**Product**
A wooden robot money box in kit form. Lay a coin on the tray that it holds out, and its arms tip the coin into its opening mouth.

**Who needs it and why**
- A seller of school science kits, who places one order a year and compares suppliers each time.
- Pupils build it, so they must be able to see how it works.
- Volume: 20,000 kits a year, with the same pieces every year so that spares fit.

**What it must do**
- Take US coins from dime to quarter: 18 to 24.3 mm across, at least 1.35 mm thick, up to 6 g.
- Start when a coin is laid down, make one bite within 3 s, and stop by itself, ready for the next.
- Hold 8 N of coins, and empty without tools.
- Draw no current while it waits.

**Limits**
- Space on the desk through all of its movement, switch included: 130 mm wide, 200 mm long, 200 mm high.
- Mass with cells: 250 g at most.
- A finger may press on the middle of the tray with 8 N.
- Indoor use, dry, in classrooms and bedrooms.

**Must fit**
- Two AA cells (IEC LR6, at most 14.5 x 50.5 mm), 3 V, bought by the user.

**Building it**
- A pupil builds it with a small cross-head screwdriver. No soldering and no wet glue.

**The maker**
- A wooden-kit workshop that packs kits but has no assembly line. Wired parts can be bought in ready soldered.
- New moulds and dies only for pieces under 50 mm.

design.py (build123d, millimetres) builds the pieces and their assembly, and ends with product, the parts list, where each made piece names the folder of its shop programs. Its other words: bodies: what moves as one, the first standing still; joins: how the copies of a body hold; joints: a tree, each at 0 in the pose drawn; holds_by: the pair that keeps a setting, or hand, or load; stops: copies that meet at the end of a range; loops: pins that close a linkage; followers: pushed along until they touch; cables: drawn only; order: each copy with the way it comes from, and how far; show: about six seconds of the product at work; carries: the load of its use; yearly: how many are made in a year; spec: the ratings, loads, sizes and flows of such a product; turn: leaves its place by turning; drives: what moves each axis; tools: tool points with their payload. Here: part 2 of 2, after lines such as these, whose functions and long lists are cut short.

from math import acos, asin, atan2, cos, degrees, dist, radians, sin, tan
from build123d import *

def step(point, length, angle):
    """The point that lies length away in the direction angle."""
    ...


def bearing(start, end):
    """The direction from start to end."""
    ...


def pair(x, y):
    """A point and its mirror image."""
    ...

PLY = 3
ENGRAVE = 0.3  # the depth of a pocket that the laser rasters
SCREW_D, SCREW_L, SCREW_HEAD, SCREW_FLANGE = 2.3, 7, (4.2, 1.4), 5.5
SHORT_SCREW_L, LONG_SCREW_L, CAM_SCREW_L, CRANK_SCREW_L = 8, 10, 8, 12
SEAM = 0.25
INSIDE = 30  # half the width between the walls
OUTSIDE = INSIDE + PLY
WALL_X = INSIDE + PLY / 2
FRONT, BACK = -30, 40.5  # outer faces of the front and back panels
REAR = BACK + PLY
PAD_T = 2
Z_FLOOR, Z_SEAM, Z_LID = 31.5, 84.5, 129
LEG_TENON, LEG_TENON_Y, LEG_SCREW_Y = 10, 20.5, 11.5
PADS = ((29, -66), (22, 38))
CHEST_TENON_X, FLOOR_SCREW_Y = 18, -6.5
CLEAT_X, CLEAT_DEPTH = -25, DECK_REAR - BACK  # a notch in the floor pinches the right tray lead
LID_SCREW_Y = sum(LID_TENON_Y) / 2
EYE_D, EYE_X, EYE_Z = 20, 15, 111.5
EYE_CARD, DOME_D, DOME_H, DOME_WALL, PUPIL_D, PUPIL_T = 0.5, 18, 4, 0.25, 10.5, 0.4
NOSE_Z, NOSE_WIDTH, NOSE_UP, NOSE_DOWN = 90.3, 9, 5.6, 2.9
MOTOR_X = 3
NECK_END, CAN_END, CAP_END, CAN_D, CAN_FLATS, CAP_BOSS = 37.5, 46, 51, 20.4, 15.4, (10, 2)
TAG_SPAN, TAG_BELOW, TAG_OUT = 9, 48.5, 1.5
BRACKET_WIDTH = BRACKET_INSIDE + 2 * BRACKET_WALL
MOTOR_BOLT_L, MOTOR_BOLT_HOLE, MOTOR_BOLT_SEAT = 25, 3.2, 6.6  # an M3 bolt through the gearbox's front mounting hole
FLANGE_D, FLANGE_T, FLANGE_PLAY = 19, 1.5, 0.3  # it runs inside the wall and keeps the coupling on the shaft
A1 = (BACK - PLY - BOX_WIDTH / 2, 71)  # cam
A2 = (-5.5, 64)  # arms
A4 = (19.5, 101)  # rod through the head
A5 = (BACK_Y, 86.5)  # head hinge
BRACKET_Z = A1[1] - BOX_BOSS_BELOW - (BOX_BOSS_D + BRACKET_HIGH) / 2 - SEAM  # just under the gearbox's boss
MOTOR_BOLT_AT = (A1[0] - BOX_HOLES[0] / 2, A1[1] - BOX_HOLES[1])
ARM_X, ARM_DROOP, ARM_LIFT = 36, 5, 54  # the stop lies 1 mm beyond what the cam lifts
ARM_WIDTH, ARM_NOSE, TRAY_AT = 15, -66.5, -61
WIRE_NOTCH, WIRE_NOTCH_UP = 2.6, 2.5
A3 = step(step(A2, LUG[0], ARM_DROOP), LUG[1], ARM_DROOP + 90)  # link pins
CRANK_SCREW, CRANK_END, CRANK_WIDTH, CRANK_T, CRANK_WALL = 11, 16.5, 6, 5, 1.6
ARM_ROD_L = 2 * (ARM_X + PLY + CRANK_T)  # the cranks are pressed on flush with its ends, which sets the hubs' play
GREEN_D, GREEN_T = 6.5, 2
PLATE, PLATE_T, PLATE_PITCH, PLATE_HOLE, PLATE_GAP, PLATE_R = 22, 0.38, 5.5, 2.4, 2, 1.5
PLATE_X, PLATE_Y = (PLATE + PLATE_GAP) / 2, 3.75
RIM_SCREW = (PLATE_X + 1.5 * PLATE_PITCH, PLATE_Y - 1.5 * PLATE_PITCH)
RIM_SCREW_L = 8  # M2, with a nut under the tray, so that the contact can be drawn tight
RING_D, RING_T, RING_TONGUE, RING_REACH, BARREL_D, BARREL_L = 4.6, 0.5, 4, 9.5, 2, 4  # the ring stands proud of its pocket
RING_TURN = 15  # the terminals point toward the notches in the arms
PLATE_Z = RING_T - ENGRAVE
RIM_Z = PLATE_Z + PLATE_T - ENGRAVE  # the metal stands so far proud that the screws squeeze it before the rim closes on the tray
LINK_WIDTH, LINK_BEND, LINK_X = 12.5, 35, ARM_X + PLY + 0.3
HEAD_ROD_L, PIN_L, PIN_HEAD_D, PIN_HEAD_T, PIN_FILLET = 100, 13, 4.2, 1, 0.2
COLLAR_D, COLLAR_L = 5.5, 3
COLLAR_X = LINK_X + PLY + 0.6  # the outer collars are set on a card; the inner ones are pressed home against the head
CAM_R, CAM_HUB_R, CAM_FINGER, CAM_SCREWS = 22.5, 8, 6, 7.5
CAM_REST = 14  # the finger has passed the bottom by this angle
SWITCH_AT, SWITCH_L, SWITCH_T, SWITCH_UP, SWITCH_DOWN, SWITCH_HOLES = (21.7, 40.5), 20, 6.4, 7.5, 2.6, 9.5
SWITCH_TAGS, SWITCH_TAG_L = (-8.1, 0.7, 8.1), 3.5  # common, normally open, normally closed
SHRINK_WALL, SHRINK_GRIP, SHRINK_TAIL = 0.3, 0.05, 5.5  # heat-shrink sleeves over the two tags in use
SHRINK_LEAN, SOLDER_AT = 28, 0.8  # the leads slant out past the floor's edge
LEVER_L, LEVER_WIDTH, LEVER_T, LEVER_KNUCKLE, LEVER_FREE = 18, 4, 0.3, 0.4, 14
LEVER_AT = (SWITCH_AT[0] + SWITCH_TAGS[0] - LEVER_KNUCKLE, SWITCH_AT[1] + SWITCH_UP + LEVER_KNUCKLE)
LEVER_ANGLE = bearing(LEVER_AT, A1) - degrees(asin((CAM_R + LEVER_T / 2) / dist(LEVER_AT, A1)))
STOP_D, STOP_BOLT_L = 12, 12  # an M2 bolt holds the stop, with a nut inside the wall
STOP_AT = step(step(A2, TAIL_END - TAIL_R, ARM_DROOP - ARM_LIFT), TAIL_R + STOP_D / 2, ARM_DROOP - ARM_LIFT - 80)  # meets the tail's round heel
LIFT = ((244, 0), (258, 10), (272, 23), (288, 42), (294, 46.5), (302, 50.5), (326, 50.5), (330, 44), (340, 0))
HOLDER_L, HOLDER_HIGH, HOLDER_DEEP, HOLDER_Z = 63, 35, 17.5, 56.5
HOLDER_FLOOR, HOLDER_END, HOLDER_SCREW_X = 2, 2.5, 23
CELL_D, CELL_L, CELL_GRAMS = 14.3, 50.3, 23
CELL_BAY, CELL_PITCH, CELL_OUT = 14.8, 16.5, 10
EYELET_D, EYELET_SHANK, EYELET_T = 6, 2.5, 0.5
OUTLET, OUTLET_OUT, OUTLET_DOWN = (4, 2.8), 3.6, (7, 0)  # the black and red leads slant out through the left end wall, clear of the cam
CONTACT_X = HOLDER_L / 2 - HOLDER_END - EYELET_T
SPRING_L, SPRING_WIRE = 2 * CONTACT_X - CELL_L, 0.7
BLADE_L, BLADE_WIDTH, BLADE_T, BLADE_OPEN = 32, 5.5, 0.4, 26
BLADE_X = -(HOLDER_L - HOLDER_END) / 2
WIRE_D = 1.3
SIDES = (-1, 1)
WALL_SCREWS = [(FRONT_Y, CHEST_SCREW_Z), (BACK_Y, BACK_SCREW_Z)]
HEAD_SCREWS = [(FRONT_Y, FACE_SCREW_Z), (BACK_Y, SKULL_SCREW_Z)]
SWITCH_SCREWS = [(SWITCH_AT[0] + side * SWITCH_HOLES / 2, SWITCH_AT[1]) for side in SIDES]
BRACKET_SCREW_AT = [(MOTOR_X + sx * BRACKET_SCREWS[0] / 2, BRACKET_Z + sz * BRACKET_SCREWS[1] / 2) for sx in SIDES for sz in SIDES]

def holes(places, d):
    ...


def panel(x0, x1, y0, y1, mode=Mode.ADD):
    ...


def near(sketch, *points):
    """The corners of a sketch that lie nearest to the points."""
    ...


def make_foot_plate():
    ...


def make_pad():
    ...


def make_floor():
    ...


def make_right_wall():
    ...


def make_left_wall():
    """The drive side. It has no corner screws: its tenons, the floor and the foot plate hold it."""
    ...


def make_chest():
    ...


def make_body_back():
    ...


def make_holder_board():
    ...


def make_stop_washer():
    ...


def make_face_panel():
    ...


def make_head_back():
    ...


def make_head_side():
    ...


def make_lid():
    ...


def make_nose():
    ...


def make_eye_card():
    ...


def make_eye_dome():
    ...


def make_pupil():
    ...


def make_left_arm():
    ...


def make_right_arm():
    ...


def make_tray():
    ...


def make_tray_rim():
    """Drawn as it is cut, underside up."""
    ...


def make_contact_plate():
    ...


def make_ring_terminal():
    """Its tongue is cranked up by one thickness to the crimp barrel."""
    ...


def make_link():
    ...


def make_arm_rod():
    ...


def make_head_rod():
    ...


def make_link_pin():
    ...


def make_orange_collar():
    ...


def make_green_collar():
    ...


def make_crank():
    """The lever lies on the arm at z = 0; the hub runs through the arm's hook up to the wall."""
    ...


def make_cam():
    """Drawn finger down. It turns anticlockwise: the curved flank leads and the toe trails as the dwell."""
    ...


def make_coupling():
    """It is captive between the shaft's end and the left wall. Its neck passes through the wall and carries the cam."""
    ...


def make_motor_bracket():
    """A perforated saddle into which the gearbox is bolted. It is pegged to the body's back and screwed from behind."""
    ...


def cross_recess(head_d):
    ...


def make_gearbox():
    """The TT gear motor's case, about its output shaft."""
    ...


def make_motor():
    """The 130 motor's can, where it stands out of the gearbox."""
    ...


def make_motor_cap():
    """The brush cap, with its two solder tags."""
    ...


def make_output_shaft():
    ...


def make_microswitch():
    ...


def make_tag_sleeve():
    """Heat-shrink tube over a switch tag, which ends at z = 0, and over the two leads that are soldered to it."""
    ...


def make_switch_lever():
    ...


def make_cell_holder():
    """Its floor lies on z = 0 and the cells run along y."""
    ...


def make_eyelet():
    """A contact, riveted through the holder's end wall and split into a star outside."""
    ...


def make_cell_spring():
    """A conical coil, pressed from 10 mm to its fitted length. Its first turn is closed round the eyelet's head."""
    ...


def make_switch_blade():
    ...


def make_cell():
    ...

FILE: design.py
def cross_head_screw(d, length, head_d, head_h, flange_d=0.0, pointed=True):
    tip_r, tip_l = (0.1 * d, 0.8 * d) if pointed else (0.38 * d, 0.12 * d)
    with BuildPart() as part:
        with BuildSketch(Plane.XZ) as sketch:
            Polygon((0, -length), (tip_r, -length), (d / 2, tip_l - length), (d / 2, 0), (head_d / 2, 0), (head_d / 2, head_h), (0, head_h), align=None)
            fillet(near(sketch, (head_d / 2, head_h)), 0.68 * head_h)
            if flange_d:
                panel(0, flange_d / 2, 0, 0.4)
        revolve(axis=Axis.Z)
        with BuildSketch(Plane.XY.offset(head_h)):
            cross_recess(head_d)
        extrude(amount=-0.7 * head_h, mode=Mode.SUBTRACT)
    return part.part


def make_screw():
    return cross_head_screw(SCREW_D, SCREW_L, *SCREW_HEAD, SCREW_FLANGE)


def make_cam_screw():
    return cross_head_screw(SCREW_D, CAM_SCREW_L, *SCREW_HEAD, SCREW_FLANGE)


def make_rim_screw():
    return cross_head_screw(2, RIM_SCREW_L, *SCREW_HEAD, SCREW_FLANGE, pointed=False)


def small_screw(length):
    return cross_head_screw(2, length, 3.8, 1.66)


def make_short_screw():
    return small_screw(SHORT_SCREW_L)


def make_long_screw():
    return small_screw(LONG_SCREW_L)


def make_crank_screw():
    return small_screw(CRANK_SCREW_L)


def make_stop_bolt():
    return cross_head_screw(2, STOP_BOLT_L, 4, 1.6, pointed=False)


def make_motor_bolt():
    return cross_head_screw(3, MOTOR_BOLT_L, 5.6, 2.4, pointed=False)


def nut(d, flats, high):
    with BuildPart() as part:
        with BuildSketch():
            RegularPolygon(flats / 2, 6, major_radius=False)
            holes([(0, 0)], d)
        extrude(amount=high)
    return part.part


def make_small_nut():
    return nut(2, 4, 1.6)


def make_motor_nut():
    return nut(3, 5.5, 2.4)


# Placing

def across(x, at=(0, 0), turn=0):
    """A piece drawn in (y, z), whose thickness runs from x toward +x."""
    return Location((x, *at), (90, 90, turn))


def outward(side, x, at):
    """A piece on one side of the robot, with its z axis pointing away from the middle."""
    return Location(Plane((side * x, *at), x_dir=(0, 1, 0), z_dir=(side, 0, 0)))


def frontal(y, x=0, z=0):
    """A piece drawn in (x, z), whose thickness runs from y toward the front."""
    return Location((x, y, z), (90, 0, 0))


def below(x, y, z):
    return Location((x, y, z), (180, 0, 0))


ON_ARMS = Location((0, *A2), (ARM_DROOP, 0, 0))
ON_TRAY = ON_ARMS * Location((0, TRAY_AT, PLY / 2))
ON_MOTOR, ON_CAM = across(MOTOR_X, A1), across(MOTOR_X, A1, CAM_REST)
ON_HOLDER = Location(Plane((0, REAR, HOLDER_Z), x_dir=(0, 0, 1), z_dir=(0, 1, 0)))
CELL_Y, CELL_Z = REAR + CELL_OUT, [HOLDER_Z + side * CELL_PITCH / 2 for side in SIDES]
COMMON, CLOSED = ((OUTSIDE + SWITCH_T / 2, SWITCH_AT[0] + y, SWITCH_AT[1] - SWITCH_DOWN - SWITCH_TAG_L) for y in SWITCH_TAGS[::2])
PUPIL_DROP = DOME_D / 2 - DOME_WALL - PUPIL_D / 2 - 0.05

if __name__ == "__main__":
    screw, cam_screw, short_screw, long_screw = make_screw(), make_cam_screw(), make_short_screw(), make_long_screw()
    rim_screw, crank_screw, small_nut, tag_sleeve = make_rim_screw(), make_crank_screw(), make_small_nut(), make_tag_sleeve()
    pad, head_side, stop_washer, link = make_pad(), make_head_side(), make_stop_washer(), make_link()
    eye_card, eye_dome, pupil = make_eye_card(), make_eye_dome(), make_pupil()
    contact_plate, ring_terminal, crank, link_pin = make_contact_plate(), make_ring_terminal(), make_crank(), make_link_pin()
    orange_collar, green_collar = make_orange_collar(), make_green_collar()
    eyelet, cell_spring, cell = make_eyelet(), make_cell_spring(), make_cell()
    assembly = Compound(children=[
        Location((0, 0, PAD_T)) * make_foot_plate(),  # Foot plate-1
        *[Location(place) * pad for x, y in PADS for place in pair(x, y)],  # Pad
        across(-OUTSIDE) * make_right_wall(),  # Right wall-1
        across(INSIDE) * make_left_wall(),  # Left wall-1
        Location((0, 0, Z_FLOOR - PLY)) * make_floor(),  # Floor-1
        frontal(FRONT + PLY) * make_chest(),  # Chest-1
        frontal(BACK) * make_body_back(),  # Body back-1
        *[outward(-1, OUTSIDE, at) * screw for at in WALL_SCREWS],  # Screw
        *[below(side * WALL_X, FLOOR_SCREW_Y, Z_FLOOR - PLY) * screw for side in SIDES],  # Screw
        *[below(side * WALL_X, LEG_SCREW_Y, PAD_T) * screw for side in SIDES],  # Screw

        ON_MOTOR * make_gearbox(),  # Gearbox-1
        ON_MOTOR * make_motor(),  # Motor-1
        ON_MOTOR * make_motor_cap(),  # Motor cap-1
        ON_CAM * make_output_shaft(),  # Output shaft-1
        frontal(BACK - PLY, MOTOR_X, BRACKET_Z) * make_motor_bracket(),  # Motor bracket-1
        outward(1, BRACKET_WIDTH / 2 + MOTOR_X, MOTOR_BOLT_AT) * make_motor_bolt(),  # Motor bolt-1
        outward(-1, BRACKET_WIDTH / 2 - MOTOR_X, MOTOR_BOLT_AT) * make_motor_nut(),  # Motor nut-1
        *[Location((x, BACK, z), (-90, 0, 0)) * short_screw for x, z in BRACKET_SCREW_AT],  # Short screw
        ON_CAM * below(0, 0, INSIDE - FLANGE_PLAY - MOTOR_X) * make_coupling(),  # Coupling-1
        ON_CAM * Location((0, 0, ARM_X - MOTOR_X)) * make_cam(),  # Cam-1
        *[ON_CAM * Location((side * CAM_SCREWS / 2, 0, ARM_X + PLY - MOTOR_X)) * cam_screw for side in SIDES],  # Cam screw
        across(OUTSIDE, SWITCH_AT) * make_microswitch(),  # Microswitch-1
        across(OUTSIDE + SWITCH_T / 2, LEVER_AT, LEVER_ANGLE) * make_switch_lever(),  # Switch lever-1
        *[Location(tag) * tag_sleeve for tag in (COMMON, CLOSED)],  # Tag sleeve
        *[outward(1, OUTSIDE + SWITCH_T, at) * long_screw for at in SWITCH_SCREWS],  # Long screw
        *[across(OUTSIDE + layer * PLY, STOP_AT) * stop_washer for layer in range(2)],  # Stop washer
        outward(1, OUTSIDE + 2 * PLY, STOP_AT) * make_stop_bolt(),  # Stop bolt-1
        outward(-1, -INSIDE, STOP_AT) * small_nut,  # Small nut-1

        frontal(REAR) * make_holder_board(),  # Holder board-1
        ON_HOLDER * make_cell_holder(),  # Cell holder-1
        *[ON_HOLDER * Location((0, side * HOLDER_SCREW_X, HOLDER_FLOOR)) * short_screw for side in SIDES],  # Short screw
        *[outward(side, CONTACT_X, (CELL_Y, z)) * eyelet for side in SIDES for z in CELL_Z],  # Eyelet
        *[outward(side, -CONTACT_X - EYELET_T, (CELL_Y, z)) * cell_spring for side, z in zip(SIDES, CELL_Z)],  # Cell spring
        *[outward(side, SPRING_L - CONTACT_X, (CELL_Y, z)) * cell for side, z in zip(SIDES, CELL_Z)],  # Cell
        across(BLADE_X, (CELL_Y, CELL_Z[0]), -BLADE_OPEN) * make_switch_blade(),  # Switch blade-1

        frontal(FRONT + PLY) * make_face_panel(),  # Face panel-1
        frontal(BACK) * make_head_back(),  # Head back-1
        *[across(x) * head_side for x in (-OUTSIDE, INSIDE)],  # Head side
        Location((0, 0, Z_LID)) * make_lid(),  # Lid-1
        *[outward(side, OUTSIDE, at) * screw for side in SIDES for at in HEAD_SCREWS],  # Screw
        *[Location((side * WALL_X, LID_SCREW_Y, Z_LID + PLY)) * screw for side in SIDES],  # Screw
        frontal(FRONT, 0, NOSE_Z) * make_nose(),  # Nose-1
        frontal(FRONT - PLY, 0, NOSE_Z) * screw,  # Screw-13
        *[frontal(FRONT, side * EYE_X, EYE_Z) * eye_card for side in SIDES],  # Eye card
        *[frontal(FRONT - EYE_CARD, side * EYE_X, EYE_Z) * eye_dome for side in SIDES],  # Eye dome
        *[frontal(FRONT - EYE_CARD, side * EYE_X, EYE_Z - PUPIL_DROP) * pupil for side in SIDES],  # Pupil
        across(-HEAD_ROD_L / 2, A4) * make_head_rod(),  # Head rod-1
        *[outward(side, x, A4) * orange_collar for x in (OUTSIDE, OUTSIDE + COLLAR_L, COLLAR_X) for side in SIDES],  # Orange collar

        ON_ARMS * across(-ARM_X - PLY) * make_right_arm(),  # Right arm-1
        ON_ARMS * across(ARM_X) * make_left_arm(),  # Left arm-1
        ON_TRAY * Location((0, 0, -PLY)) * make_tray(),  # Tray-1
        *[ON_TRAY * Location((*place, -ENGRAVE), (0, 0, turn)) * ring_terminal for place, turn in zip(pair(*RIM_SCREW), (180 - RING_TURN, RING_TURN))],  # Ring terminal
        *[ON_TRAY * Location((*place, PLATE_Z)) * contact_plate for place in pair(PLATE_X, PLATE_Y)],  # Contact plate
        ON_TRAY * Location((0, 0, RIM_Z + PLY), (0, 180, 0)) * make_tray_rim(),  # Tray rim-1
        *[ON_TRAY * Location((*place, RIM_Z + PLY)) * rim_screw for place in pair(*RIM_SCREW)],  # Rim screw
        *[ON_TRAY * below(*place, -PLY) * small_nut for place in pair(*RIM_SCREW)],  # Small nut
        across(-ARM_ROD_L / 2, A2) * make_arm_rod(),  # Arm rod-1
        *[ON_ARMS * outward(side, ARM_X + PLY, (0, 0)) * crank for side in SIDES],  # Crank
        *[ON_ARMS * outward(side, ARM_X + PLY + CRANK_T, (-CRANK_SCREW, 0)) * green_collar for side in SIDES],  # Green collar
        *[ON_ARMS * outward(side, ARM_X + PLY + CRANK_T + GREEN_T, (-CRANK_SCREW, 0)) * crank_screw for side in SIDES],  # Crank screw
        *[outward(side, ARM_X, A3) * link_pin for side in SIDES],  # Link pin
        *[outward(side, COLLAR_X, A3) * orange_collar for side in SIDES],  # Orange collar
        *[across(x, A3, bearing(A3, A4)) * link for x in (-LINK_X - PLY, LINK_X)],  # Link
    ])


def copies(name, first, last):
    return [f"{name}-{number}" for number in range(first, last + 1)]


def made(name, material, finish):
    return {"folder": name.lower().replace(" ", "_"), "material": material, "finish": finish}


def washer_head(length, kind="tapping screw PWA", d=SCREW_D, pitch=-1):
    return {"bought": f"washer-head {kind} {d} x {length}, cross recess", "material": "cold-heading steel C10C", "finish": "nickel",
            "grams": 0.35, "threads": [{"male": True, "d": d, "pitch": pitch, "from": [0, 0, 0], "to": [0, 0, -length]}]}


def put(names, way, travel):
    return {"put": names if isinstance(names, list) else [names], "from": way, "travel": travel}


def lead(finish, *points):
    return {"d": WIRE_D, "finish": finish, "through": [list(point) for point in points]}


def on_tray(x, y, z):
    return list((ON_TRAY * Location((x, y, z))).position)


PLYWOOD = ["Foot plate", "Floor", "Right wall", "Left wall", "Chest", "Body back", "Holder board", "Stop washer", "Cam", "Face panel", "Head back",
           "Head side", "Lid", "Nose", "Right arm", "Left arm", "Tray", "Tray rim", "Link"]
WALLS, HEAD_SIDES = ["Right wall-1", "Left wall-1"], copies("Head side", 1, 2)
TENONED = {"Chest-1": [*WALLS, "Floor-1"], "Body back-1": [*WALLS, "Floor-1"], **{wall: ["Foot plate-1"] for wall in WALLS},
           "Face panel-1": [*HEAD_SIDES, "Lid-1"], "Head back-1": [*HEAD_SIDES, "Lid-1"], **{side: ["Lid-1"] for side in HEAD_SIDES},
           "Tray-1": ["Right arm-1", "Left arm-1"]}
GEAR_MOTOR = "TT gear motor 3 V 0.5 W, 120:1"
MICROSWITCH = "KW11 lever microswitch, changeover, 5 A"
HOLDER = "cell holder 2 x AA with knife switch"
EYE = "self-adhesive googly eye 20 mm"
PX, NX, PY, NY, PZ, NZ = [1, 0, 0], [-1, 0, 0], [0, 1, 0], [0, -1, 0], [0, 0, 1], [0, 0, -1]
TRAY_UP = [0, -sin(radians(ARM_DROOP)), cos(radians(ARM_DROOP))]
TAG_X, TAG_Z = MOTOR_X + CAN_FLATS / 2 + TAG_OUT, A1[1] - TAG_BELOW
MOTOR_FRONT, MOTOR_REAR = ([TAG_X, A1[0] + side * TAG_SPAN / 2, TAG_Z] for side in SIDES)


def tray_end(side):
    """A tray lead from its ring terminal along the bar and out through the notch in the arm."""
    x, y = step(RIM_SCREW, RING_REACH, RING_TURN)
    return [("arms", on_tray(side * x, y, PLATE_Z + BARREL_D / 2), [side * cos(radians(RING_TURN)), sin(radians(RING_TURN)), 0]),
            ("arms", on_tray(side * (ARM_X + PLY / 2), 0, WIRE_NOTCH_UP - PLY / 2), [side, 0.1, 0])]


def switch_end(tag, side):
    """One of two leads, up through the sleeve to its tag."""
    solder = (tag[0] + SOLDER_AT, tag[2])
    way = [-sin(radians(SHRINK_LEAN)), 0, cos(radians(SHRINK_LEAN))]
    return [("frame", [x, tag[1] + side * WIRE_D / 2, z], way) for x, z in (step(solder, SHRINK_TAIL, SHRINK_LEAN - 90), solder)]


def holder_end(cell):
    """A lead from the head of the lower (0) or upper (1) cell's eyelet, inside the holder, out through its end wall."""
    outlet = (REAR + OUTLET_OUT, HOLDER_Z - OUTLET_DOWN[cell])
    way = bearing((CELL_Y, CELL_Z[cell]), outlet)
    start = step((CELL_Y, CELL_Z[cell]), (EYELET_D + WIRE_D) / 2, way)
    return [("frame", [HOLDER_L / 2 - HOLDER_END - WIRE_D / 2, *start], [0, *step((0, 0), 1, way)]), ("frame", [(HOLDER_L - HOLDER_END) / 2, *outlet], [1, 0, -0.5])]


product = {
    "name": "Coin-eating robot bank",
    "yearly": 20000,
    "pieces": {
        **{name: made(name, "plywood", "plywood") for name in PLYWOOD},
        "Pad": made("Pad", "felt", "dark grey felt"),
        "Contact plate": made("Contact plate", "steel DC01", "nickel"),
        "Arm rod": made("Arm rod", "steel C45", "nickel"),
        "Head rod": made("Head rod", "steel C45", "nickel"),
        "Link pin": made("Link pin", "cold-heading steel C10C", "nickel"),
        "Orange collar": made("Orange collar", "HDPE", "#ff7a1a plastic"),
        "Green collar": made("Green collar", "HDPE", "#a5e84b plastic"),
        "Crank": made("Crank", "HDPE", "#ecebe8 plastic"),
        "Coupling": made("Coupling", "ABS", "#1c78d2 plastic"),
        "Motor bracket": made("Motor bracket", "ABS", "#1c8cdc plastic"),
        "Gearbox": {"bought": GEAR_MOTOR, "material": "ABS", "finish": "#f2b616 plastic", "grams": 12},
        "Motor": {"bought": GEAR_MOTOR, "material": "steel DC01", "finish": "zinc steel", "grams": 16},
        "Motor cap": {"bought": GEAR_MOTOR, "material": "PA6", "finish": "white plastic", "grams": 1.5},
        "Output shaft": {"bought": GEAR_MOTOR, "material": "acetal (POM)", "finish": "white plastic", "grams": 1},
        "Microswitch": {"bought": MICROSWITCH, "material": "PA6", "finish": "black plastic", "grams": 1.8},
        "Switch lever": {"bought": MICROSWITCH, "material": "stainless spring steel 301", "finish": "stainless steel", "grams": 0.2},
        "Tag sleeve": {"bought": "heat-shrink sleeve 4 x 9", "material": "LDPE", "finish": "black plastic", "grams": 0.05},
        "Cell holder": {"bought": HOLDER, "material": "PP", "finish": "black plastic", "grams": 7},
        "Eyelet": {"bought": HOLDER, "material": "brass C260", "finish": "brass", "grams": 0.2},
        "Cell spring": {"bought": HOLDER, "material": "spring steel", "finish": "nickel", "grams": 0.2},
        "Switch blade": {"bought": HOLDER, "material": "steel DC01", "finish": "nickel", "grams": 0.6},
        "Cell": {"bought": "CELL AA", "grams": CELL_GRAMS},
        "Eye card": {"bought": EYE, "material": "PVC", "finish": "white plastic", "grams": 0.2},
        "Eye dome": {"bought": EYE, "material": "PET", "finish": "clear", "grams": 0.15},
        "Pupil": {"bought": EYE, "material": "PVC", "finish": "black plastic", "grams": 0.05},
        "Ring terminal": {"bought": f"ring terminal 2.5 mm, {RING_T} mm thick, for 0.25 mm2 wire", "material": "brass C260", "finish": "nickel"},
        "Screw": washer_head(SCREW_L),
        "Cam screw": washer_head(CAM_SCREW_L),
        "Rim screw": washer_head(RIM_SCREW_L, "machine screw PWM", 2, 0.4),
        "Short screw": {"bought": f"TAPPING 2x{SHORT_SCREW_L}"},
        "Long screw": {"bought": f"TAPPING 2x{LONG_SCREW_L}"},
        "Crank screw": {"bought": f"TAPPING 2x{CRANK_SCREW_L}"},
        "Stop bolt": {"bought": f"ISO7045 M2x{STOP_BOLT_L}"},
        "Small nut": {"bought": "ISO4032 M2"},
        "Motor bolt": {"bought": f"ISO7045 M3x{MOTOR_BOLT_L}"},
        "Motor nut": {"bought": "ISO4032 M3"},
    },
    "bodies": {
        "frame": ["Foot plate-1"],
        "cam": ["Output shaft-1", "Coupling-1", "Cam-1", *copies("Cam screw", 1, 2)],
        "arms": ["Right arm-1", "Left arm-1", "Tray-1", "Tray rim-1", "Arm rod-1", *copies("Contact plate", 1, 2), *copies("Ring terminal", 1, 2),
                 *copies("Rim screw", 1, 2), *copies("Small nut", 2, 3), *copies("Crank", 1, 2), *copies("Green collar", 1, 2),
                 *copies("Crank screw", 1, 2), *copies("Link pin", 1, 2), *copies("Orange collar", 7, 8)],
        "head": ["Face panel-1", "Head back-1", *copies("Head side", 1, 2), "Lid-1", "Nose-1", *copies("Screw", 7, 13), *copies("Eye card", 1, 2),
                 *copies("Eye dome", 1, 2), *copies("Pupil", 1, 2), "Head rod-1", *copies("Orange collar", 1, 6)],
        "right link": ["Link-1"],
        "left link": ["Link-2"],
        "lever": ["Switch lever-1"],
        "blade": ["Switch blade-1"],
    },
    "joins": [
        *[[f"Pad-{n}", "Foot plate-1", "glue"] for n in range(1, 5)],
        *[[f"Eye card-{n}", "Face panel-1", "glue"] for n in (1, 2)],
        *[[tenoned, mortised, "press"] for tenoned, others in TENONED.items() for mortised in others],
        *[[f"Tag sleeve-{n}", "Microswitch-1", "press"] for n in (1, 2)],  # shrunk on
        *[[f"Crank-{n}", "Arm rod-1", "press"] for n in (1, 2)],
        *[[f"Orange collar-{n}", "Head rod-1", "press"] for n in range(1, 7)],
        *[[f"Orange collar-{n + 6}", f"Link pin-{n}", "press"] for n in (1, 2)],
        ["Cell spring-1", "Eyelet-3", "crimp"], ["Cell spring-2", "Eyelet-2", "crimp"],
        *[[f"Cell-{n}", "Cell holder-1", "snap"] for n in (1, 2)],
    ],
    "joints": [
        {"name": "cam", "type": "hinge", "on": "frame", "moves": "cam", "at": [ARM_X, *A1], "axis": PX},
        {"name": "arms", "type": "hinge", "on": "frame", "moves": "arms", "at": [0, *A2], "axis": NX, "range": [0, ARM_LIFT]},
        {"name": "right link", "type": "hinge", "on": "arms", "moves": "right link", "at": [-LINK_X - PLY / 2, *A3], "axis": PX, "range": [0, 48.5]},
        {"name": "left link", "type": "hinge", "on": "arms", "moves": "left link", "at": [LINK_X + PLY / 2, *A3], "axis": PX, "range": [0, 48.5]},
        {"name": "head", "type": "hinge", "on": "frame", "moves": "head", "at": [0, *A5], "axis": NX, "range": [0, 50.5]},
        {"name": "switch lever", "type": "hinge", "on": "frame", "moves": "lever", "at": [OUTSIDE + SWITCH_T / 2, *LEVER_AT], "axis": PX, "range": [0, LEVER_FREE]},
        {"name": "main switch", "type": "hinge", "on": "frame", "moves": "blade", "at": [BLADE_X, CELL_Y, CELL_Z[0]], "axis": PX,
         "range": [-60, BLADE_OPEN], "holds_by": ["Switch blade-1", "Eyelet-1"]},
    ],
    "loops": [
        {"between": ["right link", "head"], "at": [-LINK_X - PLY / 2, *A4], "axis": PX},
        {"between": ["left link", "head"], "at": [LINK_X + PLY / 2, *A4], "axis": PX},
    ],
    "followers": [
        {"joint": "arms", "between": ["Left arm-1", "Cam-1"], "toward": -1},
        {"joint": "switch lever", "between": ["Switch lever-1", "Cam-1"], "toward": 1},
    ],
    "stops": [
        {"joint": "arms", "at": 0, "between": ["Head side-2", "Left wall-1"]},
        {"joint": "arms", "at": ARM_LIFT, "between": ["Left arm-1", "Stop washer-2"]},
        {"joint": "main switch", "at": BLADE_OPEN, "between": ["Switch blade-1", "Eyelet-2"]},
    ],
    # Head, arms, a 6 g coin and friction ask 0.027 N m at the cam's steepest, 30% of what the motor gives stalled
    # (40 rpm free at 3 V). It coasts about 12 degrees
    "drives": [{"joint": "cam", "by": ["Gearbox-1", "Output shaft-1"], "rated": 0.03, "peak": 0.09, "speed": 240, "brake": False}],
    "carries": [{"on": ["Floor-1"], "newtons": 8}],  # a body full of coins
    "tools": [{"on": "Tray-1", "at": on_tray(0, 0, PLATE_Z + PLATE_T), "payload_kg": 0.006}],
    # One rail: 3 V from two AA cells, 0.15 A running and 0.7 A stalled, through the holder's knife switch, which is also the stop.
    # There is no fuse: the motor lies in series with the bare plates. Its tags are wired so that the cam turns anticlockwise, seen from the left.
    # Motor: plus comes straight from the holder (red); its other tag goes to the microswitch's common (black), and from there
    #   - with the lever pressed, to the left plate (white), through the coin, and from the right plate to the normally closed tag (white);
    #   - with the lever free, through the switch to that tag, until the cam has made its turn.
    # The normally closed tag goes to the holder's minus (black). The harness is supplied soldered, and the normally open tag is spare.
    "cables": [
        lead("white plastic", *tray_end(-1), ("arms", [-45, -53, 61], [-0.4, 1, 0]), ("arms", [-49, -24, 60], PY), ("frame", [-43, 8, 58], [0.3, 1, 0]),
             ("frame", [-35.5, 39, 58.5], [0.1, 1, 0]), ("frame", [-34, 45.5, 50], NZ), ("frame", [-31.5, 45, 37.3], [1, -0.5, -0.6]),
             *[("frame", [CLEAT_X, BACK + WIRE_D / 2 + SEAM, z], NZ) for z in (Z_FLOOR, Z_FLOOR - PLY)],
             ("frame", [-12, 44, 19], [1, 0.1, -0.2]), ("frame", [25, 44, 16], [1, -0.2, 0]), ("frame", [42, 33, 21], [0, -0.7, 0.7]), *switch_end(CLOSED, -1)),
        lead("white plastic", *tray_end(1), ("arms", [53, -57, 58.5], [0.7, 0.7, -0.1]), ("arms", [60.5, -33, 57], [-0.1, 1, -0.1]),
             ("frame", [48.5, -5, 45], [-0.5, 0.7, -0.8]), ("frame", [44.5, 1, 30], [-0.1, 0.2, -1]), ("frame", [42.5, 7.5, 22.5], [-0.1, 1, 0]),
             *switch_end(COMMON, -1)),
        lead("red plastic", *holder_end(1), ("frame", [34, 50, 52], [0, 1, -1]), ("frame", [31, 60, 33], [-0.3, 0, -1]),
             ("frame", [24, 41, 21], [-0.4, -1, 0]), ("frame", MOTOR_REAR, NX)),
        lead("black plastic", *holder_end(0), ("frame", [33.5, 46.5, 44], [0.1, 0, -1]), ("frame", [36, 45.5, 30], [0.3, -0.2, -1]),
             ("frame", [41.5, 37, 22.5], [0.2, -1, 0.1]), *switch_end(CLOSED, 1)),
        lead("black plastic", ("frame", MOTOR_FRONT, [1, 0, -0.3]), ("frame", [23, 27, 16], [0.6, 0.8, -0.3]), ("frame", [33, 33, 13], PX),
             ("frame", [43, 21, 18], [0.1, -1, 0.6]), *switch_end(COMMON, 1)),
    ],
    "order": [
        {"group": "head", "steps": [
            {"put": ["Face panel-1"]},
            put("Nose-1", NY, 10), put("Screw-13", NY, 15),
            put(["Eye card-1", "Eye dome-1", "Pupil-1"], NY, 10), put(["Eye card-2", "Eye dome-2", "Pupil-2"], NY, 10),
            put("Head side-1", NX, 10), put("Head back-1", PX, 80), put("Head side-2", PX, 10),
            put(copies("Screw", 7, 8), NX, 15), put(copies("Screw", 9, 10), PX, 15),
            put("Lid-1", PZ, 10), put(copies("Screw", 11, 12), PZ, 15),
            put("Head rod-1", PX, 110), *[put(f"Orange collar-{n}", NX if n % 2 else PX, 25) for n in range(1, 5)]]},
        # The gear motor first goes up through the floor's window. The floor hangs on its leads, with switch and holder loose below, until it is slid up the legs
        {"group": "motor", "steps": [
            {"put": ["Motor bracket-1"]},
            put(["Gearbox-1", "Motor-1", "Motor cap-1", "Output shaft-1"], PY, 30), put("Motor bolt-1", PX, 30), put("Motor nut-1", NX, 15)]},
        {"group": "switch", "steps": [{"put": ["Microswitch-1", "Switch lever-1"]}, put(copies("Tag sleeve", 1, 2), NZ, 10)]},
        {"group": "drive side", "steps": [
            {"put": ["Left wall-1"]},
            put("Stop washer-1", PX, 15), put("Stop washer-2", PX, 15), put("Stop bolt-1", PX, 20), put("Small nut-1", NX, 10)]},
        # Each link is pinned to its arm on the bench, with the pin's head on the table
        {"group": "right arm", "steps": [{"put": ["Link pin-1"]}, put("Right arm-1", NX, 20), put("Link-1", NX, 20), put("Orange collar-7", NX, 15)]},
        {"group": "left arm", "steps": [{"put": ["Link pin-2"]}, put("Left arm-1", PX, 20), put("Link-2", PX, 20), put("Orange collar-8", PX, 15)]},
        # Each tray lead goes through its arm's mortise before its terminal is bolted down
        {"group": "tray", "steps": [
            {"put": ["Tray-1"]},
            put(copies("Ring terminal", 1, 2), TRAY_UP, 10), put(copies("Contact plate", 1, 2), TRAY_UP, 10),
            put("Tray rim-1", TRAY_UP, 10), put(copies("Rim screw", 1, 2), TRAY_UP, 15), put(copies("Small nut", 2, 3), [-way for way in TRAY_UP], 10),
            put("@right arm", NX, 10)]},
        {"group": "arm rod", "steps": [{"put": ["Arm rod-1"]}, put("Crank-1", NX, 20)]},
        {"put": ["Body back-1"]},
        put("@motor", NY, 30), put(copies("Short screw", 1, 4), PY, 15), put("Coupling-1", PX, 15),
        put("Right wall-1", NX, 10), put("Chest-1", PX, 80), {**put("@head", PX, 90), "turn": {"at": [0, *A5], "axis": NX, "angle": 20}}, put("@drive side", PX, 30),
        put(copies("Screw", 1, 2), NX, 15),
        put("Floor-1", NZ, 35), put(copies("Screw", 3, 4), NZ, 40),
        put("@switch", PX, 15), put(copies("Long screw", 1, 2), PX, 20),
        put("Foot plate-1", NZ, 10), put(copies("Screw", 5, 6), NZ, 15), put(copies("Pad", 1, 4), NZ, 10),
        put("Cam-1", PX, 15), put(copies("Cam screw", 1, 2), PX, 15),
        put("Holder board-1", PY, 10),
        put(["Cell holder-1", *copies("Eyelet", 1, 4), *copies("Cell spring", 1, 2), "Switch blade-1"], PY, 20), put(copies("Short screw", 5, 6), PY, 35),
        put("@tray", NX, 100), put("@left arm", PX, 20), put("Orange collar-5", NX, 15), put("Orange collar-6", PX, 15),
        put("@arm rod", NX, 100), put("Crank-2", PX, 20), put("Green collar-1", NX, 10), put("Green collar-2", PX, 10),
        put("Crank screw-1", NX, 15), put("Crank screw-2", PX, 15),
        put(copies("Cell", 1, 2), PY, 30),
    ],
    "show": [
        {"move": {"main switch": BLADE_OPEN}, "seconds": 0.5},
        *[{"move": {"cam": 360 * coin + cam, "arms": arms}, "seconds": (cam - before) / (55 if arms or was else 240), "steady": True}
          for coin in range(2) for (before, was), (cam, arms) in zip(((0, 0), *LIFT), (*LIFT, (360, 0)))],
    ],
    "spec": {"size": [110, 150, 130], "grams": 153 + 2 * CELL_GRAMS, "volts": 3, "watts": 0.5,
             "work": [{"drive": "cam", "by": "motor", "out": "arms", "travel": 50, "newtons": 4, "rated": 90}],
             # A finger on the tray, above the front pads; the motor stalled
             "loads": [{"on": "Tray-1", "newtons": 8, "way": NZ, "at": on_tray(0, 0, 0)}, {"joint": "cam", "newton_metres": 0.09}]},
}
